**Five-finger robot hand, left**

**Who needs it, and why**
- A firm that rents humanoid robots and robot arms to laboratories and events.
- Its customers change weekly. They grip, point, carry and shake hands, and they knock the hand against tables.

**What it must do**
- Four fingers and a thumb, of human size and look. Each finger closes by itself. The thumb swings across the palm and bends, each on its own command.
- Thumb pinches against index and middle finger.
- Press with 12 N and carry 1.2 kg at any fingertip.
- Go from flat hand to fist in 2 s, unloaded.
- Drive at full force for up to 15 s in any minute, and hold a grip for hours.
- Keep its grip when power is cut.
- Know every digit's position at switch-on.

**Limits**
- Without the thumb: 260 mm long from the wrist face, 100 mm wide, 50 mm thick. Everything sits ahead of the wrist face.
- Mass: 900 g.
- Supply: 24 V DC, 65 W with all motions at their rating. Bus: CAN FD.
- Indoors, dry.

**What it fits**
- Arm adapter: four M3 screws on 44 x 22 mm, a 20 mm spigot, and a 3 mm dowel 28 mm from centre on the thumb side.
- One M8 four-pole connector (IEC 61076-2-104) in the middle of that face, not standing proud of it.
- The robot's cameras follow two flat markers: round, 8 mm, on the back; 11 x 8 mm on the thumb side.

**Service**
- A damaged finger is changed at the bench with hand tools, leaving the other fingers in place.

**Making**
- 200 a year.
- We are a precision machining and assembly shop. There will be no moulding tools for hard plastics. One fitter builds each hand, and may select fits by hand.

## Design

## What 12 N at a fingertip costs further back

A human finger measures about 84 mm from knuckle to the middle of its pad, so 12 N makes 12 x 0.084 = 1.0 N m at the knuckle. The 1.2 kg load is the same 12 N. Three more demands shape the drive: a grip that survives a power cut, everything ahead of the wrist face, and 900 g.

## Where the motors go

| Option | Result |
|---|---|
| A motor at each of 16 joints | A 14 mm gearmotor gives about 0.15 N m where a knuckle needs 1.0. Sixteen at 26 g are 416 g, nearly half the mass. |
| Cords from motors in the palm | Light, but cords stretch and need re-tensioning, which is poor for rented units. |
| Six motors, rigid links | Chosen. One per finger, two for the thumb; the outer joints follow through bars. |

Four finger drives lie side by side in the palm at 19.5 mm pitch. Each reaches 75 mm behind its knuckle. The thumb's bending motor sits inside the thumb, because a linkage from the palm would have to cross the swing axis. The swing motor lies across the palm near the wrist.

## One finger, one screw

A ball screw would waste less torque, but it runs backwards under load and the motor would have to hold every grip. I take a greased M4 x 0.7 screw. Its lead angle of 3.6° is well under the friction angle of 7.9°, so it locks itself.

- **Force:** rated at 0.43 A, a finger's motor gives 141 mN m. That is about 390 N on the screw, and about 344 N after slider and pins. On a 7 mm arm that is 2.4 N m.
- **Demand:** with the finger straight, each degree at the knuckle bends the middle joint 1.6° and the end joint 0.7°. The drive therefore sees 12 x (84 + 1.6 x 43 + 0.7 x 21) = 2.0 N m, or 290 N.
- **Speed:** 555 rpm x 0.7 mm = 6.5 mm/s. The 10.4 mm stroke takes 1.6 s.

The links push the slider sideways by up to 2.4/15.3 of their force, about 54 N. The slider's 5 mm trunnions run in slots in the housing walls, so the screw doesn't bend. Two thrust ball bearings hold the screw's collar, and a selected shim leaves 0.03 mm of float.

A crossed bar from housing to middle phalanx, and two short bars to the tip, give 85°, 87° and about 80° at the three joints. Hinges are 2 mm hardened pins in bronze bushes. An extension spring in each digit takes up the play on the side that a grip loads. The rubber pads reach just past the metal noses, so a pinch lands on rubber.

## Swinging the thumb without a brake

With the thumb open, 12 N acts about 135 mm from the swing axis: 1.6 N m. A 49:1 gearmotor gives 0.2 N m, so a further reduction is needed. A spur pair would run backwards when power fails. A worm with a 5.0° lead angle, under its friction angle of 7.3°, should not.

At 27:1 and about 35% efficiency it gives 0.2 x 27 x 0.35 = 1.9 N m. On the 9.5 mm pitch radius that is 200 N at the teeth. A plain helical sector would touch the worm at a point, so the sector is throated and bears along lines. One tooth taking everything sees 200/(7 x 0.7 x 0.348) = 117 MPa.

A torsion spring keeps the sector on one flank. It adds up to 61 N mm/rad x 175° = 0.19 N m to the load. The 6.5 mm swing shaft runs in 685 and 684 ball bearings, 41 mm apart.

The bending motor uses the same 49:1 unit on the same screw. Its slider also pushes two bars against a horn on the carrier, so one motor bends the whole thumb.

## Materials and making at 200 a year

| Pieces | Material | Process and what it asks |
|---|---|---|
| Frame, wrist plate, back shell, phalanges, thumb segments | aluminium 6061-T6 | milled, anodised; inside corners take a cutter's radius |
| Drive housings, thumb carrier | aluminium 7075-T6 | milled; the housing's bearing bores are in line and open to the rear |
| Lead screws | stainless 303 | turned, slot milled |
| Links and bars | hard stainless 301 | laser-cut flat, holes reamed |
| Sliders, bushes, worm's cup | phosphor bronze | turned |
| Gear sector | phosphor bronze | turned blank; gaps milled singly, as a hob fed along the axis can't follow the throat |
| Worm, swing shaft | 42CrMo4 | turned, blackened |
| Body, palm cover, thumb cover and lid | PA12 | printed from powder, painted; no moulds |
| Pads | NBR | compression moulded |

All five digits use the same drive housing and lead screw, which makes 1,000 of each a year.

Bought parts include the gearmotors, bearings, springs, dowels, screws, connectors and potentiometers.

## Wires that never enter a finger

Each motor shares a five-pole plug with its potentiometer. The fingers hold no wires beyond the knuckle. The thumb's lead passes close to the swing axis with a loop of slack, and ends in a plug under the thumb's cover. One board under the back shell carries six motor bridges with current limits.

The M8 connector sits in a 12.5 mm well, 0.2 mm behind the mounting face.

## Building and opening it

1. Fit worm, sector, carrier and shaft to the frame.
2. Build each finger on its housing, then dowel and screw it under the frame.
3. Fit board, body, wrist plate, back shell and palm cover.
4. Add the thumb on two slip-fit pins, join its plug and close its cover.

To change a finger, prise off the thumb-side marker, which bridges the covers' seam, swing the thumb out under power (its worm should lock), take off palm cover and back shell, unplug, and undo two screws. The finger comes out toward the palm.

## Check against the brief

| Target | Verdict |
|---|---|
| 260 x 100 x 50 mm | Met: 232.5 x 88.5 x 44 mm |
| 900 g | Met: about 780 g |
| 12 N and 1.2 kg, fingers | Met by calculation: 290 of 344 N |
| The same, thumb | To be tested: an estimated 470 of 490 N in bending, 1.8 of 1.9 N m in swing |
| Fist in 2 s | To be tested: the fingers take 1.6 s and the thumb 1.4 s, so they must move together without touching |
| 15 s a minute at full force | Not shown yet: a motor alone bears 0.45 A for 18 s, but five share the closed palm, each shedding about 1 W on average; how hot they get there has to be worked out |
| Grip held for hours | To be tested: the locked drives need no current, but the rubber pads relax, and the grip lost that way must be measured |
| Grip kept without power | Fingers and thumb bending met: 3.6° of lead against 7.9° of friction. Thumb swing to be tested: 5.0° against 7.3° is a thin margin with fresh grease |
| Position at switch-on | Met: a potentiometer on each of the six drives |
| Pinch with index and middle finger | To be tested; expected at 82° and 99° of swing, within its 25 to 105° |
| 24 V, 65 W | Likely: (4 x 0.43 + 2 x 0.45) x 24 = 62.9 W, plus 0.5 W of electronics. With the finger motors at 0.45 A too it would be 65.3 W, 0.3 W over; at 0.43 A 1.6 W is left for what the converter and bridges lose, a sum that awaits the board's circuit |
| CAN FD | Open: the bus pair reaches the board, but the circuit with its transceiver must still be drawn |
| Wrist face, connector, markers | Met: M3 on 44 x 22 mm, 20 mm bore, 3 mm dowel hole 28 mm toward the thumb; M8 four-pole, 0.2 mm behind the face; markers 8 mm and 11 x 8 mm |
| Finger changed by itself | Met; the thumb-side marker is bonded on again afterwards |
| 200 a year, no hard-plastic moulds | Met: the PA12 parts are printed |
| Indoors, dry | Met; the joints are open, so spills and grit get in |
| Knocks | Missed in part: there is no slip clutch, and a hard blow can dent a thrust bearing. Before release each drive needs a preloaded spring that gives way first; its preload, its travel and the room for it have still to be worked out, and in the thumb that room is extra length, which adds to both loads to be tested above |
| Shaking hands | Missed: grip force is judged from motor current, through a screw with much friction, and the locked screws keep hold of a person's hand when power fails. No hand may go out without a closing limit for handshakes, found by test, that squeezes no one, and a release by hand that works without power; how that is to free a locked screw has still to be worked out |

Other trade-offs I accept:

- Continuous current is only 0.25 A, so a long push at 12 N must be held by the locked screw.
- Knuckle torque falls to about half in the fist, where the folded finger also asks less.
- At their current limits the motors can draw 88 W for a moment.
- The play of the thumb's base bars isn't sprung.

One point I don't accept yet: at the motors' current limits the swing shaft's cross-hole edges reach an estimated 800 MPa, close to the 900 MPa yield of quenched and tempered bar this thin. Before release its fatigue life must be calculated, and the shaft thickened or the thumb motors' limit lowered if it falls short.

The model that follows has neither the springs against knocks nor the release by hand yet, and its board is bare.

design.py (build123d, millimetres) builds the pieces and their assembly, and ends with product, the parts list, where each made piece names the folder of its shop programs. Its other words: bodies: what moves as one, the first standing still; joins: how the copies of a body hold; joints: a tree, each at 0 in the pose drawn; loops: pins that close a linkage; couples: gears, screws, belts and cables; springs: their two ends; cables: drawn only; order: each copy with the way it comes from, and how far; show: about six seconds of the product at work; stands: false if it is held, hung or bolted down; mounted: what a wall, door or bench holds; part_of: the larger machine; yearly: how many are made in a year; spec: the ratings, loads, sizes and flows of such a product; drives: what moves each axis; tools: tool points with their payload. Part 1 of 3:

FILE: design.py
"""Left five-finger robot hand: 16 joints moved through rigid links by six motors, 24 V, CAN FD.

The hand's own frame: x from the wrist face to the fingertips, y toward the little finger, z out of the back.
A digit's pieces lie along x from their root hinge, back upward. Points in a digit's plane are (x, z).
"""
import cmath
import functools
import math

from build123d import *


WRIST_HEIGHT = 84.5

# ---- Pose, in degrees
FINGERS = ("index", "middle", "ring", "little")
KNUCKLE_POSE = (4, 26, 26, 26)
SWING_POSE = 62  # the thumb's plane, down from that of the palm
THUMB_POSE = 30  # the thumb's first segment, away from the fingers
THUMB_MIDDLE_POSE = 17
KNUCKLE_RANGE = (0, 85)
SWING_RANGE = (25, 105)
THUMB_RANGE = (12, 52)

# ---- Skin of the palm: x, half width, depth below, height above, fullness above, fullness below
SKIN = [(10, 35.6, 20, 19.7, 2.6, 2.6), (28, 36, 20, 19.5, 2.6, 2.6), (50, 37.8, 21, 19.4, 2.5, 2.7), (70, 40, 20.8, 19.4, 2.5, 3.0),
        (90, 42, 19.4, 19.2, 2.6, 3.5), (105, 43, 17.8, 18.2, 2.9, 3.9), (125, 42.7, 15.6, 15.7, 3.4, 4.2), (146, 41.8, 13.5, 12.6, 3.9, 4.2)]
SKIN_STATIONS = 18
VALLEY_X, VALLEY_DEPTH, VALLEY_WIDTH = (98, 130), 2.4, 3.8  # they deepen between these
COVER_WALL, SHELL_WALL, SEAM = 1.8, 1.4, 0.2
CUFF = (38, 22, 2.6)  # half width, half height, fullness
CUFF_LENGTH, CUFF_CHAMFER = 12, 3.5
SHELL_FROM, SHELL_WRAP_FROM, PALM_FROM, TONGUE_END, PALM_GAP = 27, 91, 29, 99, 10.4
SIDE_SEAM_Z, SHELL_EDGE_Z, PALM_EDGE_Z = 0.9, 10.5, -9
BACK_MARKER_X, BACK_MARKER_D, BACK_MARKER_T, BACK_MARKER_TOP = 95, 8, 1.6, 21
SIDE_MARKER = (111, 0.8)  # x, z
SIDE_MARKER_SIZE, SIDE_MARKER_T, SIDE_MARKER_FRAME, SIDE_MARKER_Y = (11, 8), 1.5, 1.5, -45.5
PAD_SUNK, PAD_PROUD, PAD_GROOVE, PAD_RIBS, PAD_RIB_PITCH = 0.9, 0.5, 0.6, 8, 4.4
PAD_FLOOR, COVER_RIB_T, CROSS_RIB_X, HEEL_RIB_X = 2.2, 2, (81, 105), 34
HEEL_LIP_REACH, HEEL_LIP_WIDTH, HEEL_LIP_Z = 2, 16, (-17.8, -15.5)
TONGUE_TAB_X, TONGUE_TAB_Z, TUCK_LEAD_IN = (87, 103), (1.2, 5), 0.8
WINDOW_RIB_X, WINDOW_RIB_Z, WINDOW_RIB_GAP = (30, 74), (3.5, 14), 0.3
WINDOW_X, WINDOW_Y = (40, 72), -2.5

# ---- Fingers
KNUCKLE_X, FINGER_PITCH, KNUCKLE_Z = (140, 144, 141, 137), 19.5, 3
KNUCKLE_Y = tuple((k - 1.5) * FINGER_PITCH for k in range(4))
MIDDLE_HINGE, END_HINGE, LITTLE_END_HINGE = (41, 0), (22, -1.8), (18.5, -1.8)
PROXIMAL_SECTION = (16, -9.5, 6, 3.5, 4)  # width, underside, back, radius above, radius below
MIDDLE_SECTION = (14, -8, 6, 3, 3.5)
CROWN_R = 26
PROXIMAL_BORE, PROXIMAL_BORE_Z = 12, -2.05
TIP_ROWS = [(2.8, 7.1, -6.2, 7.8, 3.2), (9, 7.1, -6.2, 7.5, 2.9), (15, 6.8, -5.4, 6.6, 2.6), (20, 5.7, -3.6, 5.4, 2.4), (23, 4.0, -1.6, 4.2, 2.2), (24.5, 2.2, 0, 3, 2), (25, 0.8, 1, 2, 2)]
TIP_SEAT = ((16.3, -1.9), 26)  # middle of the pad's seat, and its slope
TIP_PAD = (10.2, 6.2, 3.8)  # half length, half width, height
TIP_NAIL = ((12.5, 6.5), 14, 5.6)  # its root, its slope, and the radius of its outline
NAIL_COVE = 3.6
PAD_PEG_D, PAD_PEG_LENGTH, PAD_PEG_PITCH = 2.5, 2, 7

# ---- Hinges and bars
PIN_D, RUNNING_D, BUSH_D, BUSH_LENGTH, PRESS = 2, 2.05, 3, 10, 0.03
PIN_GRIP = 0.02  # the dowels are so much over the size of their reamed seats
FORK, HEAD, TONGUE, BAR_SLOT = 10.1, 9.8, 5.4, 2.2  # widths
BAR_T, LINK_T, EYE_LEAD_IN = 2, 1.5, 0.15
SHORT_BAR_Y, LINK_Y = 3.9, 4.1
HEAD_PIN, MIDDLE_PIN = (3, 4), (3.4, -3.4)  # the long bar's ends, from the knuckle and from the middle hinge
ANCHOR_PIN, TIP_PIN = (-4, -2.1), (-2.8, 3.2)  # the short bars' ends, from the middle hinge and from the end hinge
CRANK_PIN, CRANK_R, CRANK_PIN_LENGTH, SPOT_FACE = (4, -7), 2.5, 14, 2.6  # its hole runs through both flanks
LINK_LENGTH, LINK_EYE_R, LINK_NECK = 15.5, 3.6, 3.4
PROXIMAL_FORKS, PROXIMAL_BORE_END = (14, 31), 35  # the floor lies between the forks
FORK_ROOF, BAR_GROOVE_ROOF, END_FORK_DEPTH = (3.8, 4.6), 5.2, 10
END_FORK_ROOF, SIDE_SLOT_ROOF, BAR_SLOT_ROOF = 4.5, 1.9, 0.6

# ---- Springs that hold each digit open against its bars, on the side of the play on which a grip loads them
SPRING_WIRE, SPRING_D, SPRING_COILS, SPRING_Y = 0.6, 3.8, 32, 3.03
SPRING_FREE, THUMB_SPRING_FREE, SPRING_NECK, HOOK_WRAP = 33.2, 31, 3.4, 130  # the free lengths are between the hooks' centres
SPRING_PIN, SPRING_PIN_D, SPRING_PIN_Y = (-2.2, 2.1), 1.5, (-3.1, 4.9)  # on the tongue, from its hinge
END_SPRING_WIRE, END_SPRING_D, END_SPRING_COILS, END_SPRING_LEGS = 0.35, 3.9, 6, (12, 5)
END_SPRING_SLOT, END_SPRING_ROOF = 2.8, 2.3  # the roof is over the end hinge

# ---- Screw drive, from the knuckle axis
SCREW_Z, SCREW_D, SCREW_PITCH, SCREW_END = -7, 4, 0.7, -8.4
HOUSING_WIDTH, HOUSING_TOP, HOUSING_BOTTOM, HOUSING_CHAMFER = 14, 3.2, -14, 3.5
CHANNEL_END, CHANNEL_ROOF, CHANNEL_CORNER, WALL_END, RAIL_TIP = -26.3, -3.2, 1.5, -10.6, -11
CRANK_RELIEF = (-6.6, -5, 3.2)  # x, z, radius
THRUST = (5, 10, 4)  # F5-10M: bore, outside, width
THRUST_WALL, SCREW_BUSH_D, COLLAR_D, COLLAR_T = 1.5, 6.5, 7.5, 1.2
SHIM_T, END_FLOAT = 0.3, 0.03  # each drive's shim is chosen to leave this, with the gearhead tight on its face
NOSE_D, NOSE_PITCH, NOSE_THREAD, NOSE_PILOT = 12, 0.5, 3, 1.5
MOTOR_D, MOTOR_LENGTH, MOTOR_CAP, TANG, TANG_LENGTH = 14, 33.5, (11, 2), 1.5, 3  # 38 with its nose: 23 of motor and 15 of gearhead
THRUST_FRONT = CHANNEL_END - THRUST_WALL
COLLAR_X = THRUST_FRONT - THRUST[2]
THRUST_REAR = COLLAR_X - COLLAR_T - THRUST[2]
NOSE_ROOM = SHIM_T + NOSE_PILOT + NOSE_THREAD
HOUSING_END = THRUST_REAR - NOSE_ROOM
SLIDER_D, SLIDER_WIDTH, SLIDER_FLAT = 8, 6, 3.45
TRUNNION_D, TRUNNION_FILLET, TRUNNION_REACH, THUMB_TRUNNION_REACH = 5, 0.4, 6.9, 9.3
SENSOR_X, SENSOR_SIZE, WIPER_D, WIPER_DEPTH = -16.7, (20, 5.6, 2.4), 1.6, 0.9
LEAD_GROOVE = (2.2, 1.8)
HOUSING_SCREWS, HOUSING_DOWELS = [(-29.4, -4.5), (-29.4, 4.5)], [(-34, -5), (-34, 5)]

# ---- Thumb
SWING_AXIS = (-22, -7)  # y, z
THUMB_X, BASE_HINGE = 52, (0, 7)  # the base hinge along the hand, and out from the swing axis
THUMB_KNUCKLE, THUMB_END_HINGE = (87, 22), (35, 0)
SLEEVE_SECTION, SLEEVE_FROM = (23, 5.8, 29.2, 8, 7), 58
SLEEVE_ROOM = (19, 7.7, 25.2, 2.5)  # width, floor, roof, corner
SLEEVE_OPEN_TO, SPINE_TOP, CHEEK_EDGE = 60, 28, 11
THUMB_SECTION = (19, -11.5, 7, 3.5, 5)
THUMB_BORE, THUMB_BORE_Z, THUMB_FORKS, THUMB_LUGS = 14, -2.3, (12, 26), 15.6
THUMB_FORK_ROOF, THUMB_GROOVE, THUMB_GROOVE_ROOF = 4.8, 4.2, 5.8
THUMB_CRANK_PIN, THUMB_TIP_PIN = (0.2, -8.3), (3.3, -2.9)
THUMB_TIP_ROWS = [(3.1, 9.6, -10, 7, 3.2), (10, 9.6, -10, 6.8, 3.0), (17, 9.1, -8.5, 6.1, 2.7), (22.5, 7.7, -5.5, 5.0, 2.4), (26, 5.2, -2.6, 3.8, 2.2), (27.5, 2.8, -0.6, 2.7, 2), (28, 1.0, 0.6, 1.7, 2)]
THUMB_SEAT, THUMB_PAD, THUMB_NAIL = ((17.9, -3.4), 30), (12.6, 8.9, 4.8), ((14, 6.1), 12, 7.5)
BASE_PIN_D, BASE_BUSH_D, CARRIER_WIDTH, HORN_WIDTH, HUB = 3, 4.5, 18.8, 14.2, 9
HORN_PIN, BASE_BAR_Y = (0.5, 12.5), 8.2  # from the base hinge
THUMB_COVER = (28.4, 3, 33.5, 8)  # width, pad side, back, corner
THUMB_COVER_END, THUMB_COVER_WALL, THUMB_COVER_SPLIT, LOBE_R, ELBOW = 63, 1.5, -3.6, 8.5, (19.5, 15)
THUMB_COVER_CHAMFER = (3.5, 2.1)  # along the thumb, and across
THROAT, NECK, NECK_END = (11, 4.8), (17.5, 6.3), 44  # the pad side is drawn in toward the root, and clears the palm at every swing
THUMB_BACK_SCREW_X, THUMB_LID_SCREWS = 52.5, [(2.5, 6), (17, 14.5)]
THUMB_SOCKET_X, THUMB_SOCKET, THUMB_PLUG = 47, (6, 7, 3), (4, 6, 2)  # length, width, height

# ---- Worm drive of the swing
MODULE, GEAR_WIDTH, BACKLASH, PRESSURE_ANGLE = 0.7, 7, 0.02, 20
TOOTH_GAIN, GAP_FLOOR = 0.2, 0.46  # the bronze teeth are so much thicker than half the pitch, and the steel thread thinner; the least width of a gap
WORM_D, WORM_THREAD, WORM_SHOULDER_D, WORM_SHOULDER = 8, (-4.6, 5.2), 6.1, 5.9  # along the worm, from the mesh
SECTOR_TEETH, SECTOR_GAPS, SECTOR_ARC, SECTOR_TIP_R = 27, 8, 102, 10.3  # the teeth are those of the whole wheel
SECTOR_HUB, SECTOR_BOSS, SECTOR_LUG_R = (9, 3.9), (10.5, 7.5), 1.6  # diameter and length, behind the teeth and before them
LEAD_ANGLE = math.degrees(math.asin(MODULE / WORM_D))  # 5 degrees, under the friction angle of 7.3
WORM_LEAD = math.pi * MODULE / math.cos(math.radians(LEAD_ANGLE))
SECTOR_R = SECTOR_TEETH * WORM_LEAD / math.tau
CENTRE_DISTANCE = SECTOR_R + WORM_D / 2
WORM_X, WORM_Z = 31.5, SWING_AXIS[1] + CENTRE_DISTANCE
WORM_TIP_D, CUP_D, CUP_FLANGE, CUP_DEPTH = 3, 5, (6.5, 0.5), 3
WORM_ROOM, WORM_WINDOW_END, WORM_RAIL_BOTTOM = (-5.3, 9.4), 39, 2.6  # the room is along the worm
SECTOR_ROOM, WORM_LEDGE_Z = SECTOR_TIP_R + 0.3, -1  # below the ledge the beam stands back for the sector
WORM_THRUST_END = WORM_SHOULDER + THRUST[2]
WORM_FACE = WORM_THRUST_END + THRUST_WALL + NOSE_ROOM
SWING_SPRING_WIRE, SWING_SPRING_D, SWING_SPRING_COILS, SWING_SPRING_HOLE = 1.1, 14, 5.5, (1.3, 3.5)
SWING_SPRING_CLOCK = -90  # from the sector's middle to the lug for the spring's leg
SHAFT_D, SHAFT_PLAY, SHAFT_SHOULDER_D, SHAFT_SHIM_D = 6.5, 0.02, 4.7, 6.5  # the shaft steps down to its bearings; the front shoulder meets the inner ring only
REAR_BEARING, FRONT_BEARING, GLUE_GAP = (5, 11, 5), (4, 9, 4), 0.03  # 685 and 684, set in retaining compound

# ---- Frame, wrist and board
PLATE_Z, PLATE_T, RIB_T, RIB_BOTTOM, BLEND = KNUCKLE_Z + HOUSING_TOP, 3, 4.5, -7, 3.2
BULKHEAD_X, BULKHEAD_HALF, POST_X, POST_R = (18, 24), 31, (59.3, 64.3), 6.3
BEAM_END, MOTOR_BLOCK, MOTOR_WAY_D = 43.5, (37.8, 13.9), 14.5  # the beam holds the swing's motor; its block ends at this x and z
MOTOR_BLOCK_FROM = 10.6  # along the worm; it leaves a wrist screw's thread open
CUP_PAD_WIDTH, CUP_PAD_CHAMFER = 5, 0.9  # over the worm's cup, as high as the board's bosses; the chamfer clears the body
GEAR_X = WORM_X - GEAR_WIDTH / 2
ANGLE_SENSOR = (13, 2.2, 6.6, 3.5)  # side, thickness, rotor, corner
WRIST_T, WRIST_PLATE, CUFF_OPENING = 6, (69, 38, 18), (63, 35, 16)  # length, width, corner
PILLARS, PILLAR_D, PILLAR_SUNK = [(-13, 12.3), (13, 12.3), (-5, -13.3), (14, -12.3)], 7, 0.8
MOUNT_PATTERN, MOUNT_BORE, MOUNT_DOWEL = (44, 22), (20, 2), (-28, 0)  # four M3, a locating bore and a 3 mm dowel
# M8 four-pole panel connector, IEC 61076-2-104: its barrel takes the cordset's M8 x 1 nut, in a well that keeps it behind the mounting face
SOCKET_THREAD, SOCKET_BARREL, SOCKET_FLANGE, SOCKET_WELL, SOCKET_BOSS = 8, 6.5, (10.5, 1.5), (12.5, 8.2), (15, 11.4)
SHELL_SCREWS = [(41.3, -8), (41.3, 15), (116, -FINGER_PITCH), (116, FINGER_PITCH)]  # the first two pass through the beam
BODY_SCREWS, PALM_SCREW = [(21.5, -4.7), (58.5, -3.6)], (116, -3.2)  # x, z; the second stands behind the little finger's motor
PAD_SCREWS, PAD_KEY_HOLE = [(89.5, -FINGER_PITCH), (88.7, FINGER_PITCH)], 1.6  # each under a groove of the pad
RIB_END = 111
PALM_LUG_Y, BODY_LUG_Y = (36.6, 39.8), (29.8, 34.8)
BOARD_X, BOARD_WIDTH, BOARD_T, BOARD_BOSS = (45, 90), 54, 1.2, 1.2
BOARD_Z = PLATE_Z + PLATE_T + BOARD_BOSS
BOARD_HOLES = [(48.5, -19.5), (48.5, 23.5), (79, -23.5), (79, 23.5)]
PLUG_PITCH, LEAD_WINDOWS_X, POWER_Y, LEAD_CLIP = 8.9, (89, 98), 3.5, (62, 0)
M2_CLEAR, M2_HEAD_ROOM, M3_CLEAR = 2.4, 4.3, 3.4


# ---------------------------------------------------------------- linkage
def turned(point, angle):
    """A point of a digit's plane after bending by angle, as x + iz."""
    return complex(*point) * cmath.rect(1, -math.radians(angle))


def plus(a, b):
    return (a[0] + b[0], a[1] + b[1])


def polar(centre, radius, angle):
    return (centre[0] + radius * math.cos(math.radians(angle)), centre[1] + radius * math.sin(math.radians(angle)))


def coupled(anchor, hinge, pin, angle):
    """How far a crossed bar from anchor to pin bends the next hinge when this one bends by angle."""
    span, arm = abs(complex(*plus(hinge, pin)) - complex(*anchor)), complex(*pin)
    back = turned(anchor, -angle) - complex(*hinge)
    way = math.copysign(1, (arm / (complex(*anchor) - complex(*hinge))).imag)
    direction = cmath.phase(back) + way * math.acos((abs(back) ** 2 + abs(arm) ** 2 - span ** 2) / (2 * abs(back) * abs(arm)))
    return -math.degrees(cmath.phase(cmath.rect(1, direction) / arm))


def slider_x(crank, angle):
    pin = turned(crank, angle)
    return pin.real - math.sqrt(LINK_LENGTH ** 2 - (pin.imag - SCREW_Z) ** 2)


LONG_BAR_LENGTH = math.dist(HEAD_PIN, plus(MIDDLE_HINGE, MIDDLE_PIN))
SHORT_BAR_LENGTH, LITTLE_BAR_LENGTH = (math.dist(ANCHOR_PIN, plus(hinge, TIP_PIN)) for hinge in (END_HINGE, LITTLE_END_HINGE))
THUMB_BAR_LENGTH = math.dist(HEAD_PIN, plus(THUMB_END_HINGE, THUMB_TIP_PIN))
BASE_BAR_LENGTH = abs(complex(*plus(THUMB_KNUCKLE, (slider_x(THUMB_CRANK_PIN, THUMB_MIDDLE_POSE), SCREW_Z))) - turned(HORN_PIN, THUMB_POSE))
MIDDLE_POSE = [coupled(HEAD_PIN, MIDDLE_HINGE, MIDDLE_PIN, angle) for angle in KNUCKLE_POSE[:2]]
THUMB_END_POSE = coupled(HEAD_PIN, THUMB_END_HINGE, THUMB_TIP_PIN, THUMB_MIDDLE_POSE)
INDEX_END_POSE, END_POSE = (coupled(ANCHOR_PIN, END_HINGE, TIP_PIN, angle) for angle in MIDDLE_POSE)
INDEX_SPRING_SPAN, SPRING_SPAN = (abs(complex(*MIDDLE_HINGE) + turned(SPRING_PIN, angle) - complex(*CRANK_PIN)) for angle in MIDDLE_POSE)
THUMB_SPRING_SPAN = abs(complex(*THUMB_END_HINGE) + turned(SPRING_PIN, THUMB_END_POSE) - complex(*THUMB_CRANK_PIN))


# ---------------------------------------------------------------- sketches and bodies
def belt(*discs):
    """The face inside a belt round discs (x, y, r), taken anticlockwise. r < 0 is an inside corner, no r a sharp one."""
    discs = [(complex(d[0], d[1]), d[2] if len(d) > 2 else 0) for d in discs]
    normals = [(b - a) / abs(b - a) * cmath.rect(1, -math.acos((ra - rb) / abs(b - a))) for (a, ra), (b, rb) in zip(discs, discs[1:] + discs[:1])]
    xy, edges = lambda p: (p.real, p.imag), []
    for k, (centre, r) in enumerate(discs):
        before, after, (ahead, r_ahead) = normals[k - 1], normals[k], discs[(k + 1) % len(discs)]
        if r:
            sweep = math.copysign(math.copysign(1, r) * cmath.phase(after / before) % math.tau, r)
            edges.append(Edge.make_three_point_arc(*(xy(centre + r * before * cmath.rect(1, sweep * t)) for t in (0, 0.5, 1))))
        edges.append(Edge.make_line(xy(centre + r * after), xy(ahead + r_ahead * after)))
    return Face(Wire(edges))


def symmetric(*discs):
    """A belt that is symmetric about the x axis, from its discs below that axis."""
    return belt(*discs, *((d[0], -d[1], *d[2:]) for d in reversed(discs)))


def strip(x0, x1, width, r=0.0, y=0.0):
    return belt((x0 + r, y - width / 2 + r, r), (x1 - r, y - width / 2 + r, r), (x1 - r, y + width / 2 - r, r), (x0 + r, y + width / 2 - r, r))


def prism(face, plane, start, end, mode=Mode.ADD):
    """Extrudes a sketch that lies on plane from start to end along the plane's normal."""
    return extrude(plane.offset(start) * face, end - start, dir=plane.z_dir, mode=mode)


def across(face, width, mode=Mode.ADD, y=0.0):
    """Extrudes a side view (x, z) to a width, about y."""
    return prism(face, Plane.XZ, -y - width / 2, -y + width / 2, mode)


def drill(at, way, d, depth, point=0):
    """A hole whose full diameter is depth deep; point is the angle of the drill's tip in a blind one."""
    with Locations(Plane(origin=at, z_dir=way)):
        Cylinder(d / 2, depth, align=(Align.CENTER, Align.CENTER, Align.MIN), mode=Mode.SUBTRACT)
        if point:
            with Locations((0, 0, depth)):
                Cone(d / 2, 0, d / 2 / math.tan(math.radians(point / 2)), align=(Align.CENTER, Align.CENTER, Align.MIN), mode=Mode.SUBTRACT)


def lead_in(at, way, d, size=0.3):
    with Locations(Plane(origin=at, z_dir=way)):
        Cone(d / 2 + size, d / 2 - 0.1, size + 0.1, align=(Align.CENTER, Align.CENTER, Align.MIN), mode=Mode.SUBTRACT)


def cross_hole(point, d, width):
    """A reamed hole along y, with a lead-in at the +y face, from which its pin or bush is pressed."""
    drill((point[0], 15, point[1]), (0, -1, 0), d, 30)
    lead_in((point[0], width / 2, point[1]), (0, -1, 0), d, 0.2)


def turn(*profile):
    """Revolves (x, radius) about the x axis."""
    return revolve(Face(Wire.make_polygon(profile)), Axis.X)


def limb_section(width, bottom, top, r_top, r_bottom):
    """A phalanx across its length, (y, z): flat flanks and a crowned back."""
    y = width / 2 - r_top
    z = top - CROWN_R + math.sqrt((CROWN_R - r_top) ** 2 - y ** 2)
    with BuildSketch() as section:
        add(belt((r_bottom - width / 2, bottom + r_bottom, r_bottom), (width / 2 - r_bottom, bottom + r_bottom, r_bottom), (y, z, r_top), (-y, z, r_top)))
        edge = y * CROWN_R / (CROWN_R - r_top), top - CROWN_R + (z - top + CROWN_R) * CROWN_R / (CROWN_R - r_top)
        with BuildLine():
            ThreePointArc(edge, (0, top), (-edge[0], edge[1]))
            Polyline((-edge[0], edge[1]), (-y, z), (y, z), edge)
        make_face()
    return section.face()


def arch(half_width, height, fullness, steps):
    """Evenly spaced points (y, z) on half a superellipse, from +y over the top to -y."""
    fine = []
    for k in range(721):
        c, s = math.cos(math.pi * k / 720), abs(math.sin(math.pi * k / 720))
        r = (abs(c / half_width) ** fullness + abs(s / height) ** fullness) ** (-1 / fullness)
        fine.append(complex(r * c, math.copysign(r * s, height)))
    run = [0]
    for a, b in zip(fine, fine[1:]):
        run.append(run[-1] + abs(b - a))
    points, k = [], 0
    for step in range(steps + 1):
        s = run[-1] * step / steps
        while k < len(fine) - 2 and run[k + 1] < s:
            k += 1
        p = fine[k] + (fine[k + 1] - fine[k]) * (s - run[k]) / (run[k + 1] - run[k])
        points.append((p.real, p.imag))
    return points


def ring(x, upper, lower, mid=0.0):
    """The closed section at x through two arches."""
    edges = []
    for points, way in ((upper, 1), (lower, -1)):
        step = way * math.dist(points[0], points[1])
        edges.append(Edge.make_spline([Vector(x, y, mid + z) for y, z in points], [Vector(0, 0, step), Vector(0, 0, -step)], parameters=list(range(len(points))), scale=False))
    return Wire(edges)


def oblong(x, half_width, half_height, fullness, mid=0.0):
    return ring(x, arch(half_width, half_height, fullness, 16), arch(half_width, -half_height, fullness, 16), mid)


def row_at(rows, x):
    """The row at x, on smooth curves through the given rows that never overshoot them."""
    k = max(i for i in range(len(rows) - 1) if rows[i][0] <= x or i == 0)
    h = rows[k + 1][0] - rows[k][0]
    t, out = (x - rows[k][0]) / h, []
    for column in range(1, len(rows[0])):
        rates = [(b[column] - a[column]) / (b[0] - a[0]) for a, b in zip(rows, rows[1:])]
        slopes = [rates[0], *(2 * p * q / (p + q) if p * q > 0 else 0 for p, q in zip(rates, rates[1:])), rates[-1]]
        out.append((1 + 2 * t) * (1 - t) ** 2 * rows[k][column] + t * (1 - t) ** 2 * h * slopes[k] + t * t * (3 - 2 * t) * rows[k + 1][column] + t * t * (t - 1) * h * slopes[k + 1])
    return out


@functools.cache
def skin(inset=0.0):
    """The palm's outer body, or the room inset within it. Three valleys run between the knuckles."""
    sections = []
    for k in range(SKIN_STATIONS):
        x = SKIN[0][0] + (SKIN[-1][0] - SKIN[0][0]) * k / (SKIN_STATIONS - 1)
        half, below, above, n_above, n_below = row_at(SKIN, x)
        t = min(max((x - VALLEY_X[0]) / (VALLEY_X[1] - VALLEY_X[0]), 0), 1)
        dip = lambda y: VALLEY_DEPTH * t * t * (3 - 2 * t) * sum(math.exp(-((y - v * FINGER_PITCH) / VALLEY_WIDTH) ** 2) for v in (-1, 0, 1))
        sections.append(ring(x, [(y, z - dip(y)) for y, z in arch(half - inset, above - inset, n_above, 44)], arch(half - inset, inset - below, n_below, 20)))
    return Solid.make_loft(sections)


def skin_y(x, z):
    """The palm's half width at a height."""
    half, below, above, n_above, n_below = row_at(SKIN, x)
    height, n = (above, n_above) if z > 0 else (below, n_below)
    return half * (1 - abs(z / height) ** n) ** (1 / n)


def tip_body(rows):
    first, last = rows[0][0], rows[-1][0]
    stations = [first + (last - first) * math.sin(math.pi / 2 * k / 11) / math.sin(math.pi / 2 * 10 / 11) for k in range(11)]
    return Solid.make_loft([oblong(x, half, (z1 - z0) / 2, n, (z0 + z1) / 2) for x in stations for half, z0, z1, n in [row_at(rows, x)]])


def facet(point, slope, way):
    """A plane through (x, z) that rises by slope toward the tip and faces up (way 1) or down (-1)."""
    c, s = math.cos(math.radians(slope)), math.sin(math.radians(slope))
    return Plane(origin=(point[0], 0, point[1]), x_dir=(c, 0, s), z_dir=(-s * way, 0, c * way))


# ---------------------------------------------------------------- fingers
def proximal_side():
    return belt((0, 0, 3.4), (*CRANK_PIN, CRANK_R), (30.5, -5.5, 4), (*MIDDLE_HINGE, 2.8), (43.3, 5.5, 0.5), (7, 5.4, 0.6), (4.2, 5.5, -2))


def proximal_forks(floor=PROXIMAL_FORKS):
    return strip(-10, floor[0], FORK, 2.5), strip(floor[1], 55, FORK, 2.5)


def bar_groove(floor=PROXIMAL_FORKS, width=3.2):
    return strip(0, floor[0], width, width / 2 - 0.05)


def make_proximal():
    width, bottom, top = PROXIMAL_SECTION[:3]
    with BuildPart() as p:
        prism(limb_section(*PROXIMAL_SECTION), Plane.YZ, -5, 46)
        across(proximal_side(), 30, Mode.INTERSECT)
        for fork, roof in zip(proximal_forks(), FORK_ROOF):
            prism(fork, Plane.XY, -15, roof, Mode.SUBTRACT)
        prism(bar_groove(), Plane.XY, -15, BAR_GROOVE_ROOF, Mode.SUBTRACT)
        drill((-5, 0, PROXIMAL_BORE_Z), (1, 0, 0), PROXIMAL_BORE, PROXIMAL_BORE_END + 5)
        for point in ((0, 0), MIDDLE_HINGE, plus(MIDDLE_HINGE, ANCHOR_PIN)):
            cross_hole(point, PIN_D, width)
        drill((CRANK_PIN[0], CRANK_PIN_LENGTH / 2, CRANK_PIN[1]), (0, 1, 0), SPOT_FACE, 2)
        drill((CRANK_PIN[0], width, CRANK_PIN[1]), (0, -1, 0), PIN_D, 2 * width)
    return p.part


def middle_side(hinge):
    return belt((3.6, 5.5, 0.5), (5.1, 1.5, 2), (10, -6, 2), (hinge[0] - 6.4, -5, 3), (*hinge, 2.5), (hinge[0] + 2, 5.5, 0.5))


def middle_tongue():
    return belt((0, 0, 2.8), (*MIDDLE_PIN, 2.3), (10, -6, 2), (12, 2.8), (*SPRING_PIN, 1.45))


def spring_pin_hole():
    drill((SPRING_PIN[0], TONGUE, SPRING_PIN[1]), (0, -1, 0), SPRING_PIN_D, 2 * TONGUE)


def middle_slots(hinge):
    """Each with its roof: the fork for the tip, the short bars' ways, the long bar's slot, and the notch for the end spring's leg."""
    fork_x = hinge[0] - END_FORK_DEPTH
    ways = [(strip(-6, fork_x + 3, (FORK - TONGUE) / 2, 1, side * (FORK + TONGUE) / 4), SIDE_SLOT_ROOF) for side in (-1, 1)]
    return [(strip(fork_x, 35, FORK, 2.5), END_FORK_ROOF), *ways, (strip(-6, 6.4, BAR_SLOT, 1.05), BAR_SLOT_ROOF),
            (strip(hinge[0] - END_SPRING_LEGS[0] - 1, hinge[0], END_SPRING_SLOT, 1.05), hinge[1] + END_SPRING_ROOF)]


def middle_shape(hinge):
    with BuildPart() as p:
        prism(limb_section(*MIDDLE_SECTION), Plane.YZ, 0, 28)
        across(middle_side(hinge), 30, Mode.INTERSECT)
        across(middle_tongue(), TONGUE)
        for slot, roof in middle_slots(hinge):
            prism(slot, Plane.XY, -15, roof, Mode.SUBTRACT)
        cross_hole((0, 0), BUSH_D, TONGUE)
        cross_hole(MIDDLE_PIN, PIN_D, TONGUE)
        cross_hole(hinge, PIN_D, MIDDLE_SECTION[0])
        spring_pin_hole()
    return p.part


def make_middle():
    return middle_shape(END_HINGE)


def make_little_middle():
    return middle_shape(LITTLE_END_HINGE)


def tip_side():
    return belt((2.8, 12), (2.8, 0.7), (8, -10), (32, -10), (32, 12))


def tip_tongue():
    return belt((*TIP_PIN, 1.9), (0, 0, 2.5), (6, -3.4), (6, 5.1))


def nail_cutter(root, slope, radius):
    """The nail is a shallow flat with a round, coved root."""
    with BuildPart() as p:
        prism(strip(-NAIL_COVE / 2, 40, 2 * radius + 0.1, radius), facet(root, -slope, 1), 0, 8)
        fillet(p.faces().sort_by(Axis(facet(root, -slope, 1).origin, facet(root, -slope, 1).z_dir))[0].edges(), NAIL_COVE)
    return p.part


def tip_shape(rows, side, seat, nail):
    """A tapered tip with its nail, and the pad's flat seat with two key holes."""
    with BuildPart() as p:
        add(tip_body(rows))
        across(side, 30, Mode.INTERSECT)
        prism(strip(-30, 30, 30), facet(*seat, -1), 0, 15, Mode.SUBTRACT)
        add(nail_cutter(*nail), mode=Mode.SUBTRACT)
        for at, way in peg_holes(seat):
            drill(at, way, PAD_PEG_D, PAD_PEG_LENGTH + 0.3, 118)
    return p.part


def peg_holes(seat):
    plane = facet(*seat, -1)
    return [(plane.from_local_coords((x, 0, 0)), -plane.z_dir) for x in (-PAD_PEG_PITCH / 2 - 1, PAD_PEG_PITCH / 2 - 1)]


def make_fingertip():
    with BuildPart() as p:
        add(tip_shape(TIP_ROWS, tip_side(), TIP_SEAT, TIP_NAIL))
        across(tip_tongue(), TONGUE)
        prism(strip(-8, END_SPRING_LEGS[1] + 1, END_SPRING_SLOT, 1.05), Plane.XY, -15, END_SPRING_ROOF, Mode.SUBTRACT)
        cross_hole((0, 0), BUSH_D, TONGUE)
        cross_hole(TIP_PIN, PIN_D, TONGUE)
    return p.part


def pad_shape(half_length, half_width, height):
    """An oval dome on z = 0, with two pegs below. It reaches past the metal nose, so that a pinch lands on rubber."""
    with BuildPart() as p:
        for share, z in ((1, 0), (0.95, 0.3), (0.83, 0.58), (0.63, 0.81), (0.38, 0.945), (0.15, 1)):
            with BuildSketch(Plane.XY.offset(z * height)):
                Ellipse(half_length * share, half_width * share)
        loft()
        with Locations((-1, 0)), GridLocations(PAD_PEG_PITCH, 0, 2, 1):
            Cone(PAD_PEG_D / 2 - 0.1, PAD_PEG_D / 2 - 0.03, PAD_PEG_LENGTH, align=(Align.CENTER, Align.CENTER, Align.MAX))
    return p.part


def make_finger_pad():
    return pad_shape(*TIP_PAD)


# ---------------------------------------------------------------- bars, links and bushes
def cranked_bar(length, dip, back, below=(), above=()):
    """Eased to pass over the knuckle's bush, and cranked to pass under the next."""
    return belt((0, 0, 1.9), (4.3, -4.9, -4), (10, 4.1, 6), *below, (length - back, -dip + 2.5, 4), (length, 0, 1.9), (length - back, -dip + 4, -2.5), *above, (6, 7.1, -6))


def long_bar_outline():
    return cranked_bar(LONG_BAR_LENGTH, 1.1, 5, [(28.5, -11.3, -10)], [(28, -8.3, 10), (13, 10.8, -10)])


def thumb_bar_outline():
    return cranked_bar(THUMB_BAR_LENGTH, 2.1, 4.4)


def short_bar_outline(length):
    """It passes under the middle hinge's bush and over the end hinge's."""
    return belt((0, 0, 1.8), (4.4, -0.7, 3), (length - 3.7, -3, -2.3), (length, 0, 1.8), (length - 2.5, -0.9, 3), (length - 9, 7, -6.8), (4.6, 1.9, -2.4))


def link_outline():
    """Waisted, to pass under the housing's beam."""
    neck = lambda side: [(x, side * (LINK_NECK / 2 + 3), -3) for x in (6, LINK_LENGTH - 3.2)][::-side]
    return belt((0, 0, LINK_EYE_R), *neck(-1), (LINK_LENGTH, 0, CRANK_R), *neck(1))


def base_bar_outline():
    """Arched near the horn, over the cover's neck."""
    knee = BASE_BAR_LENGTH - 11
    return belt((0, 0, 4), (knee, 3.4, 8.6), (BASE_BAR_LENGTH, 0, 2.2), (knee, 6, -6.3))


def flat_bar(outline, thickness, holes):
    with BuildPart() as p:
        prism(outline, Plane.XY, 0, thickness)
        for x, d in holes:
            drill((x, 0, 0), (0, 0, 1), d, thickness)
            lead_in((x, 0, 0), (0, 0, 1), d, EYE_LEAD_IN)
    return p.part


LINK_HOLES, BASE_BAR_HOLES = [(0, TRUNNION_D), (LINK_LENGTH, BUSH_D)], [(0, TRUNNION_D), (BASE_BAR_LENGTH, RUNNING_D)]
PIN_HOLES = lambda length: [(0, RUNNING_D), (length, RUNNING_D)]


def make_long_bar():
    return flat_bar(long_bar_outline(), BAR_T, PIN_HOLES(LONG_BAR_LENGTH))


def make_thumb_bar():
    return flat_bar(thumb_bar_outline(), BAR_T, PIN_HOLES(THUMB_BAR_LENGTH))


def make_short_bar():
    return flat_bar(short_bar_outline(SHORT_BAR_LENGTH), LINK_T, PIN_HOLES(SHORT_BAR_LENGTH))


def make_little_bar():
    return flat_bar(short_bar_outline(LITTLE_BAR_LENGTH), LINK_T, PIN_HOLES(LITTLE_BAR_LENGTH))


def make_drive_link():
    return flat_bar(link_outline(), LINK_T, LINK_HOLES)


def make_base_bar():
    return flat_bar(base_bar_outline(), BAR_T, BASE_BAR_HOLES)


# Bore, outside, length. Pressing closes a bush by 0.02, and the reamer is run through it again; it is made at its final size
HINGE_BUSH = (RUNNING_D, BUSH_D + PRESS, BUSH_LENGTH)
LINK_SPACER = (RUNNING_D, BUSH_D + PRESS, 2 * LINK_Y + LINK_T)  # it joins the two links into a yoke
BASE_BUSH = (BASE_PIN_D + 0.05, BASE_BUSH_D + PRESS, CARRIER_WIDTH + 0.1)
SCREW_BUSH, WORM_BUSH = (THRUST[0], SCREW_BUSH_D + PRESS, THRUST_WALL), (THRUST[0], THRUST[1] - GLUE_GAP, THRUST_WALL)
BUSH_LEAD_IN = (0.3, 0.12)  # at each end: length and depth


def bush(bore, outside, length):
    end, r, (long, deep) = length / 2, outside / 2, BUSH_LEAD_IN
    with BuildPart() as p:
        turn((-end, bore / 2), (end, bore / 2), (end, r - deep), (end - long, r), (long - end, r), (-end, r - deep))
    return p.part


def make_hinge_bush():
    return bush(*HINGE_BUSH)


def make_link_spacer():
    return bush(*LINK_SPACER)


def make_base_bush():
    return bush(*BASE_BUSH)


def make_screw_bush():
    return bush(*SCREW_BUSH)


def make_worm_bush():
    return bush(*WORM_BUSH)


# ---------------------------------------------------------------- screw drive but for the knuckle head
def housing_side():
    return belt((HOUSING_END, HOUSING_TOP), (HOUSING_END, HOUSING_BOTTOM), (CHANNEL_END, HOUSING_BOTTOM), (WALL_END, RAIL_TIP), (WALL_END, HOUSING_TOP))


def head_side():
    """Relieved underneath for the crank of the closed finger."""
    head = belt((WALL_END - 1, HOUSING_TOP), (WALL_END - 1, CHANNEL_ROOF), (0.4, CHANNEL_ROOF + 3, 3), (*HEAD_PIN, 2.2), (-0.3, 1.4, 4), (-6, HOUSING_TOP + 2, -2))
    return head - Face(Wire.make_circle(CRANK_RELIEF[2])).moved(Location(CRANK_RELIEF[:2]))


def channel():
    return strip(CHANNEL_END, 0, FORK, CHANNEL_CORNER)


def guide_slot():
    """In both walls; the slider's trunnions run in it, and keep the links' side force off the screw."""
    return strip(CHANNEL_END + CHANNEL_CORNER, 0, TRUNNION_D, TRUNNION_D / 2 - 0.01, SCREW_Z)


def motor_seat(mouth, way, depth):
    """The bore for the bearings, and the thread for a gearhead's nose."""
    drill(mouth, way, THRUST[1], depth)
    drill(mouth, way, NOSE_D - NOSE_PITCH, NOSE_THREAD + 1.2)
    drill(mouth, way, NOSE_D, NOSE_THREAD + 0.3)
    lead_in(mouth, way, NOSE_D, 0.2)


def sensor_recess():
    return strip(SENSOR_X - SENSOR_SIZE[0] / 2 - 0.3, SENSOR_X + SENSOR_SIZE[0] / 2 + 0.3, SENSOR_SIZE[1] + 0.2, 1.1)


def lead_groove():
    return strip(HOUSING_END - 3, SENSOR_X, LEAD_GROOVE[0], 1.05)


def wiper_slot():
    return strip(SENSOR_X - 7.2, SENSOR_X + 7.2, 2.2, 1.05)


def head_slot():
    return strip(-1, 9, BAR_SLOT, 1.05)


def housing_section():
    half, c = HOUSING_WIDTH / 2, HOUSING_CHAMFER
    return belt((-half, 10), (-half, HOUSING_BOTTOM + c), (c - half, HOUSING_BOTTOM), (half - c, HOUSING_BOTTOM), (half, HOUSING_BOTTOM + c), (half, 10))


HOUSING_TAP = (2, 4.2, 5.2)  # size, thread's depth, drilled depth
HOUSING_DOWEL_DEPTH = 4.2


def make_drive_housing():
    with BuildPart() as p:
        prism(housing_section(), Plane.YZ, HOUSING_END - 1, 0)
        across(housing_side(), 30, Mode.INTERSECT)
        across(head_side(), HEAD)
        prism(channel(), Plane.XY, -20, CHANNEL_ROOF, Mode.SUBTRACT)
        across(guide_slot(), 30, Mode.SUBTRACT)
        prism(head_slot(), Plane.XY, -10, 10, Mode.SUBTRACT)
        cross_hole((0, 0), BUSH_D, HEAD)
        cross_hole(HEAD_PIN, PIN_D, HEAD)
        mouth = (HOUSING_END, 0, SCREW_Z)
        drill(mouth, (1, 0, 0), SCREW_BUSH_D, CHANNEL_END - HOUSING_END + 1)
        motor_seat(mouth, (1, 0, 0), THRUST_FRONT - HOUSING_END)
        # Position sensor and its lead
        prism(sensor_recess(), Plane.XY, HOUSING_TOP - SENSOR_SIZE[2] - 0.1, 5, Mode.SUBTRACT)
        prism(lead_groove(), Plane.XY, HOUSING_TOP - LEAD_GROOVE[1], 5, Mode.SUBTRACT)
        prism(wiper_slot(), Plane.XY, -10, 5, Mode.SUBTRACT)
        for point in HOUSING_SCREWS:
            tapped((*point, HOUSING_TOP), (0, 0, -1), *HOUSING_TAP)
        for point in HOUSING_DOWELS:
            drill((*point, HOUSING_TOP), (0, 0, -1), PIN_D, HOUSING_DOWEL_DEPTH, 140)
    return p.part


PITCH = {2: 0.4, 3: 0.5}


def tapped(at, way, size, thread, drilled):
    drill(at, way, size - PITCH[size], drilled, 140)
    drill(at, way, size, thread)


SCREW_TAIL = THRUST_REAR - 0.15  # it centres the shim
SCREW_RELIEF = (CHANNEL_END, 1.5, 3.1)  # from, width, diameter
SCREW_JOURNAL, CENTRE_HOLE = THRUST[0] - 0.03, 1.4


def centre_hole(x):
    with Locations(Plane(origin=(x, 0, 0), z_dir=(-1, 0, 0))):
        Cone(CENTRE_HOLE / 2, 0, CENTRE_HOLE / 2 / math.tan(math.radians(30)), align=(Align.CENTER, Align.CENTER, Align.MIN), mode=Mode.SUBTRACT)


def make_lead_screw():
    r, journal, (relief, wide, neck) = SCREW_D / 2, SCREW_JOURNAL / 2, SCREW_RELIEF
    with BuildPart() as p:
        turn((SCREW_TAIL, 0), (SCREW_END, 0), (SCREW_END, r - 0.4), (SCREW_END - 0.4, r), (relief + wide, r), (relief + wide, neck / 2), (relief, neck / 2),
             (relief, journal - 0.2), (relief - 0.2, journal), (COLLAR_X, journal), (COLLAR_X, COLLAR_D / 2), (COLLAR_X - COLLAR_T, COLLAR_D / 2), (COLLAR_X - COLLAR_T, journal),
             (SCREW_TAIL + 0.1, journal), (SCREW_TAIL, journal - 0.1))
        centre_hole(SCREW_END)
        prism(strip(SCREW_TAIL - 1, SCREW_TAIL + TANG_LENGTH, TANG + 0.1), Plane.XY, -3, 3, Mode.SUBTRACT)
    return p.part


def trunnion_profile(reach):
    """(y, radius) from the end of a slider's trunnion to its barrel."""
    r = TRUNNION_D / 2 - 0.015
    return [(reach, r - 0.2), (reach - 0.2, r), (SLIDER_WIDTH / 2, r)]


def slider_shape(reach):
    """A barrel nut with a trunnion at each end; its flat passes under the housing's beam."""
    (end, chamfer, root), rim = trunnion_profile(reach), (SLIDER_WIDTH / 2, SLIDER_D / 2)
    with BuildPart() as p:
        revolve(symmetric((0, -reach), *((r, -y) for y, r in (end, chamfer)), (root[1] + TRUNNION_FILLET, -root[0] - TRUNNION_FILLET, -TRUNNION_FILLET), (rim[1], -rim[0])), Axis.Y)
        prism(strip(-5, 5, 10), Plane.XY, SLIDER_FLAT, 6, Mode.SUBTRACT)
        prism(strip(-6, -SLIDER_FLAT, 10), Plane.XY, -6, 6, Mode.SUBTRACT)
        drill((-5, 0, 0), (1, 0, 0), SCREW_D, 10)
        drill((0, 0, SLIDER_FLAT), (0, 0, -1), WIPER_D, WIPER_DEPTH)
    return p.part


def make_slider():
    return slider_shape(TRUNNION_REACH)


def make_thumb_slider():
    return slider_shape(THUMB_TRUNNION_REACH)


# ---------------------------------------------------------------- thumb
def thumb_side():
    return belt((0, 0, 3.4), (12, -8.5, 3), (26, -7.5, 4), (*THUMB_END_HINGE, 2.8), (36.2, 6.5, 0.5), (2.5, 6, 1))


def thumb_lug():
    return belt((0, 0, 3.4), (*THUMB_CRANK_PIN, 2.6), (12, -8.5, 3))


def thumb_notch():
    """Room for the knuckle head."""
    return strip(-10, 6.6, FORK, 2.1)

def make_thumb_proximal():
    width = THUMB_SECTION[0]
    with BuildPart() as p:
        prism(limb_section(*THUMB_SECTION), Plane.YZ, -5, 41)
        across(thumb_side(), 30, Mode.INTERSECT)
        across(thumb_lug(), THUMB_LUGS)
        for fork in proximal_forks(THUMB_FORKS):
            prism(fork, Plane.XY, -15, THUMB_FORK_ROOF, Mode.SUBTRACT)
        prism(thumb_notch(), Plane.XY, 0, 10, Mode.SUBTRACT)
        prism(bar_groove(THUMB_FORKS, THUMB_GROOVE), Plane.XY, -15, THUMB_GROOVE_ROOF, Mode.SUBTRACT)
        drill((-5, 0, THUMB_BORE_Z), (1, 0, 0), THUMB_BORE, THUMB_FORKS[1] + 8)
        cross_hole((0, 0), PIN_D, width)
        cross_hole(THUMB_END_HINGE, PIN_D, width)
        cross_hole(THUMB_CRANK_PIN, PIN_D, THUMB_LUGS)
    return p.part


def thumb_tip_side():
    return belt((3.1, 12), (3.1, 1.2), (8.6, -12), (35, -12), (35, 12))


def thumb_tip_tongue():
    return belt((0, 0, 3.2), (*THUMB_TIP_PIN, 2.3), (8, -5.4), (8, 3.2), (*SPRING_PIN, 1.45))


def make_thumb_tip():
    with BuildPart() as p:
        add(tip_shape(THUMB_TIP_ROWS, thumb_tip_side(), THUMB_SEAT, THUMB_NAIL))
        across(thumb_tip_tongue(), TONGUE)
        prism(strip(-6, 6.2, BAR_SLOT, 1.05), Plane.XY, -15, BAR_SLOT_ROOF, Mode.SUBTRACT)
        cross_hole((0, 0), BUSH_D, TONGUE)
        drill((THUMB_TIP_PIN[0], TONGUE, THUMB_TIP_PIN[1]), (0, -1, 0), PIN_D, 2 * TONGUE)
        spring_pin_hole()
    return p.part


def make_thumb_pad():
    return pad_shape(*THUMB_PAD)


def metacarpal_side():
    bottom, top = SLEEVE_SECTION[1:3]
    end = THUMB_KNUCKLE[0] - 3.8
    return belt((0, 0, 5.5), (17, CHEEK_EDGE - 4, -4), (SLEEVE_FROM - 3, CHEEK_EDGE - 3, -3), (SLEEVE_FROM + 0.5, bottom + 0.5, 0.5), (end - 9, bottom + 2, 2), (end - 3, 19, 3),
                (end - 0.5, top - 0.5, 0.5), (SLEEVE_FROM + 3, top), (SLEEVE_FROM + 1.8, SPINE_TOP), (13, SPINE_TOP - 5, 5))


def sleeve_room():
    width, floor, roof, r = SLEEVE_ROOM
    return strip(-width / 2, width / 2, roof - floor, r, (roof + floor) / 2)


def head_notch():
    return strip(THUMB_KNUCKLE[0] - 7.5, 95, FORK + 0.5, 2.6)


def on_thumb_housing(point):
    return (THUMB_KNUCKLE[0] + point[0], point[1])


# The thumb's two root pins go in by hand, with retaining compound; the horn's passes through either cheek
HORN_ACCESS, HORN_ACCESS_D, ROOT_PIN_SEAT = (turned(HORN_PIN, THUMB_POSE).real, turned(HORN_PIN, THUMB_POSE).imag), 2.8, BASE_PIN_D + 0.05


def make_metacarpal():
    width = SLEEVE_SECTION[0]
    with BuildPart() as p:
        prism(strip(-width / 2, width / 2, 70), Plane.YZ, -10, SLEEVE_FROM - 1)
        prism(limb_section(*SLEEVE_SECTION), Plane.YZ, SLEEVE_FROM - 1, 90)
        across(metacarpal_side(), 30, Mode.INTERSECT)
        prism(strip(-15, SLEEVE_OPEN_TO, SLEEVE_ROOM[0], 4), Plane.XY, -10, SLEEVE_ROOM[2], Mode.SUBTRACT)
        prism(sleeve_room(), Plane.YZ, SLEEVE_OPEN_TO - 4.5, 90, Mode.SUBTRACT)
        prism(head_notch(), Plane.XY, 20, 35, Mode.SUBTRACT)
        cross_hole((0, 0), ROOT_PIN_SEAT, width)
        for points, d in ((HOUSING_SCREWS, M2_CLEAR), (HOUSING_DOWELS, RUNNING_D)):
            for point in points:
                drill((*on_thumb_housing(point), 24), (0, 0, 1), d, 8)
        drill((THUMB_BACK_SCREW_X, 0, 24), (0, 0, 1), 2, 8)
        for x, z in THUMB_LID_SCREWS:
            drill((x, 0, z), (0, -1, 0), 1.6, width)
        drill((HORN_ACCESS[0], -width, HORN_ACCESS[1]), (0, 1, 0), HORN_ACCESS_D, 2 * width)
    return p.part


CARRIER_X = (GEAR_X + GEAR_WIDTH + SECTOR_BOSS[1] + 0.5 - THUMB_X, POST_X[0] - 0.5 - THUMB_X)
CARRIER_CROSS_PIN = 0  # amid the hub, which there takes most of the bending off the shaft


def carrier_side(kind):
    """The hub along the swing axis, the boss of the base hinge, or the horn for the base bars."""
    if kind == "hub":
        return strip(*CARRIER_X, HUB)
    if kind == "boss":
        return Face(Wire.make_circle(3.8)).moved(Location(BASE_HINGE))
    return belt((0, 0.4, 4.9), (*plus(BASE_HINGE, HORN_PIN), 2.3))


def make_carrier():
    with BuildPart() as p:
        across(carrier_side("hub"), HUB)
        across(carrier_side("horn"), HORN_WIDTH)
        across(carrier_side("boss"), CARRIER_WIDTH)
        drill((CARRIER_X[0], 0, 0), (1, 0, 0), SHAFT_D, 40)
        lead_in((CARRIER_X[0], 0, 0), (1, 0, 0), SHAFT_D, 0.2)
        cross_hole(BASE_HINGE, BASE_BUSH_D, CARRIER_WIDTH)
        cross_hole(plus(BASE_HINGE, HORN_PIN), RUNNING_D, HORN_WIDTH)
        cross_hole((CARRIER_CROSS_PIN, 0), PIN_D, HORN_WIDTH)
    return p.part


@functools.cache
def thumb_cover_body(inset):
    width, bottom, top, r = THUMB_COVER
    half, end, elbow = width / 2 - inset, THUMB_COVER_END - 2 * inset, (ELBOW[0], top - ELBOW[1], ELBOW[1] - inset + 0.01)
    with BuildPart() as p:
        across(belt((-11, -15, 6 - inset), (80, -40), (80, top - inset + 0.01), elbow), 2 * half + 0.02)
        fillet(p.edges().filter_by(lambda e: abs(abs(e.center().Y) - half - 0.01) < 1e-3 and e.center().X < 70 and e.center().Z > -10), 5 - inset)
        across(belt((0, 0, LOBE_R - inset + 4 * bool(inset)), THROAT, (NECK[0], THROAT[1]), (NECK[0], bottom + inset), (end, bottom + inset), (end, top + 5), (-12, top + 5)), 40, Mode.INTERSECT)
        prism(belt((-half, -20), (half, -20), (half - r + inset, top - r, r - inset), (r - inset - half, top - r, r - inset)), Plane.YZ, -20, 70, Mode.INTERSECT)
        # The pad side is rounded from the neck onward
        outside = strip(-20, 20, 2 * r) - strip(-half, half, 40, r - inset, inset + 20)
        for start in ((NECK[0], bottom), NECK):
            way = Vector(NECK_END - start[0], 0, bottom - start[1]).normalized()
            prism(outside, Plane((start[0], 0, start[1]), x_dir=(0, 1, 0), z_dir=way), -inset, 60, Mode.SUBTRACT)
    return p.part


@functools.cache
def thumb_cover_whole():
    width, bottom, top, r = THUMB_COVER
    wall, cheek = THUMB_COVER_WALL, SLEEVE_SECTION[0] / 2
    with BuildPart() as p:
        add(thumb_cover_body(0))
        end = p.faces().sort_by(Axis.X)[-1]
        chamfer(end.edges(), THUMB_COVER_CHAMFER[1], THUMB_COVER_CHAMFER[0], reference=end)
        add(thumb_cover_body(wall), mode=Mode.SUBTRACT)
        prism(limb_section(2 * cheek + 0.6, SLEEVE_SECTION[1] - 0.3, SLEEVE_SECTION[2] + 0.35, 8.3, 7.3), Plane.YZ, 50, 70, Mode.SUBTRACT)
        across(belt((0, 0, 5.8), (30, 10), (30, SPINE_TOP), (13, SPINE_TOP - 5, 5.3)), 2 * cheek + 0.5, Mode.SUBTRACT)
        # Open toward the palm, for the carrier
        across(belt((-15, 8), (-15, -15), (NECK[0] + 4, -15), (NECK[0] + 4, CHEEK_EDGE + 1), (8, CHEEK_EDGE + 1), (5, 8)), 2 * cheek + 1, Mode.SUBTRACT)
        # Screw seats
        prism(Face(Wire.make_circle(3.3)).moved(Location((THUMB_BACK_SCREW_X, 0))), Plane.XY, SPINE_TOP, top - 1)
        drill((THUMB_BACK_SCREW_X, 0, 20), (0, 0, 1), M2_CLEAR, 20)
        drill((THUMB_BACK_SCREW_X, 0, SPINE_TOP + 3), (0, 0, 1), 4.4, 20)
        for x, z in THUMB_LID_SCREWS:
            prism(Face(Wire.make_circle(2.6)).moved(Location((x, z))), Plane.XZ, cheek, width / 2 - 1)
            drill((x, 0, z), (0, -1, 0), 1.9, 20)
            drill((x, -cheek - 1.1, z), (0, -1, 0), 3.4, 20)
    return p.part


def make_thumb_cover():
    with BuildPart() as p:
        add(thumb_cover_whole())
        across(strip(-30, 80, 100), 30, Mode.INTERSECT, THUMB_COVER_SPLIT + 15)
    return p.part


def make_thumb_lid():
    with BuildPart() as p:
        add(thumb_cover_whole())
        across(strip(-30, 80, 100), 30, Mode.INTERSECT, THUMB_COVER_SPLIT - 15.1)
    return p.part


# ---------------------------------------------------------------- covers of the palm
def shell_plan(grow=0.0):
    """The back shell from above; its front edge steps with the knuckles. Where it wraps down the flanks, the seam runs straight through the wall."""
    front = [(x - 2, y + side * 6.5) for x, y in zip(KNUCKLE_X, KNUCKLE_Y) for side in (-1, 1)]
    rear = [(SHELL_FROM + 11, -15, 11 + grow), (34, -172, -145 + grow), (110, -47.5 - grow)]
    end, half = 134, 48
    return belt(*rear, (end, -half), *front, (end, half), *((d[0], -d[1], *d[2:]) for d in reversed(rear))) + strip(SHELL_WRAP_FROM, end, 2 * half)


def shell_side(grow=0.0):
    return belt((0, 40), (0, SHELL_EDGE_Z + 3 - grow), (TONGUE_END - 10, SHELL_EDGE_Z - 7, -8 + grow), (TONGUE_END - grow, SIDE_SEAM_Z - grow), (160, SIDE_SEAM_Z - grow), (160, 40))


def palm_plan(grow=0.0):
    return symmetric((PALM_FROM + 12, -19, 12 + grow), (110, -50 - grow), (150, -50))


def palm_side(grow=0.0):
    top = SIDE_SEAM_Z - SEAM + grow
    return belt((0, -40), (160, -40), (160, top), (TONGUE_END - grow, top), (TONGUE_END - 6, PALM_EDGE_Z + 6, -6 + grow), (0, PALM_EDGE_Z + grow))


def region(plan, side):
    with BuildPart() as p:
        prism(plan, Plane.XY, -45, 45)
        across(side, 110, Mode.INTERSECT)
    return p.part


def thumb_window():
    """From the palm round the thumb's side of the hand."""
    rear, front = WINDOW_X
    with BuildPart() as p:
        prism(strip(rear, front, 50, 5, WINDOW_Y - 25), Plane.XY, -30, -8)
        across(belt((rear, -20), (front, -20), (front - 6, -8), (THUMB_X + 4.2, -1.5, 8.2), (rear + 3, 1, 3)), 30, y=-42)
    return p.part


def side_marker_outline(grow=0.0):
    (x, z), (length, height) = SIDE_MARKER, SIDE_MARKER_SIZE
    return strip(x - length / 2 - grow, x + length / 2 + grow, height + 2 * grow, 0.3 + grow, z)


def side_marker_plate(grow=0.0):
    return centred(*SIDE_MARKER_SIZE, 1.6, grow)


SIDE_MARKER_SEAT = SIDE_MARKER_Y + 2


def side_marker_frame():
    prism(side_marker_outline(SIDE_MARKER_FRAME), Plane.XZ, 38, -SIDE_MARKER_Y)
    prism(side_marker_plate(0.1).moved(Location(SIDE_MARKER)), Plane.XZ, -SIDE_MARKER_SEAT, 50, Mode.SUBTRACT)


SHELL_BOSS_D, SHELL_TAPS = 4.8, [(SHELL_SCREWS[:2], (2, 4.6, 5.4)), (SHELL_SCREWS[2:], (2, 3.7, 4.4))]
BACK_MARKER_SEAT = BACK_MARKER_TOP - 1.8
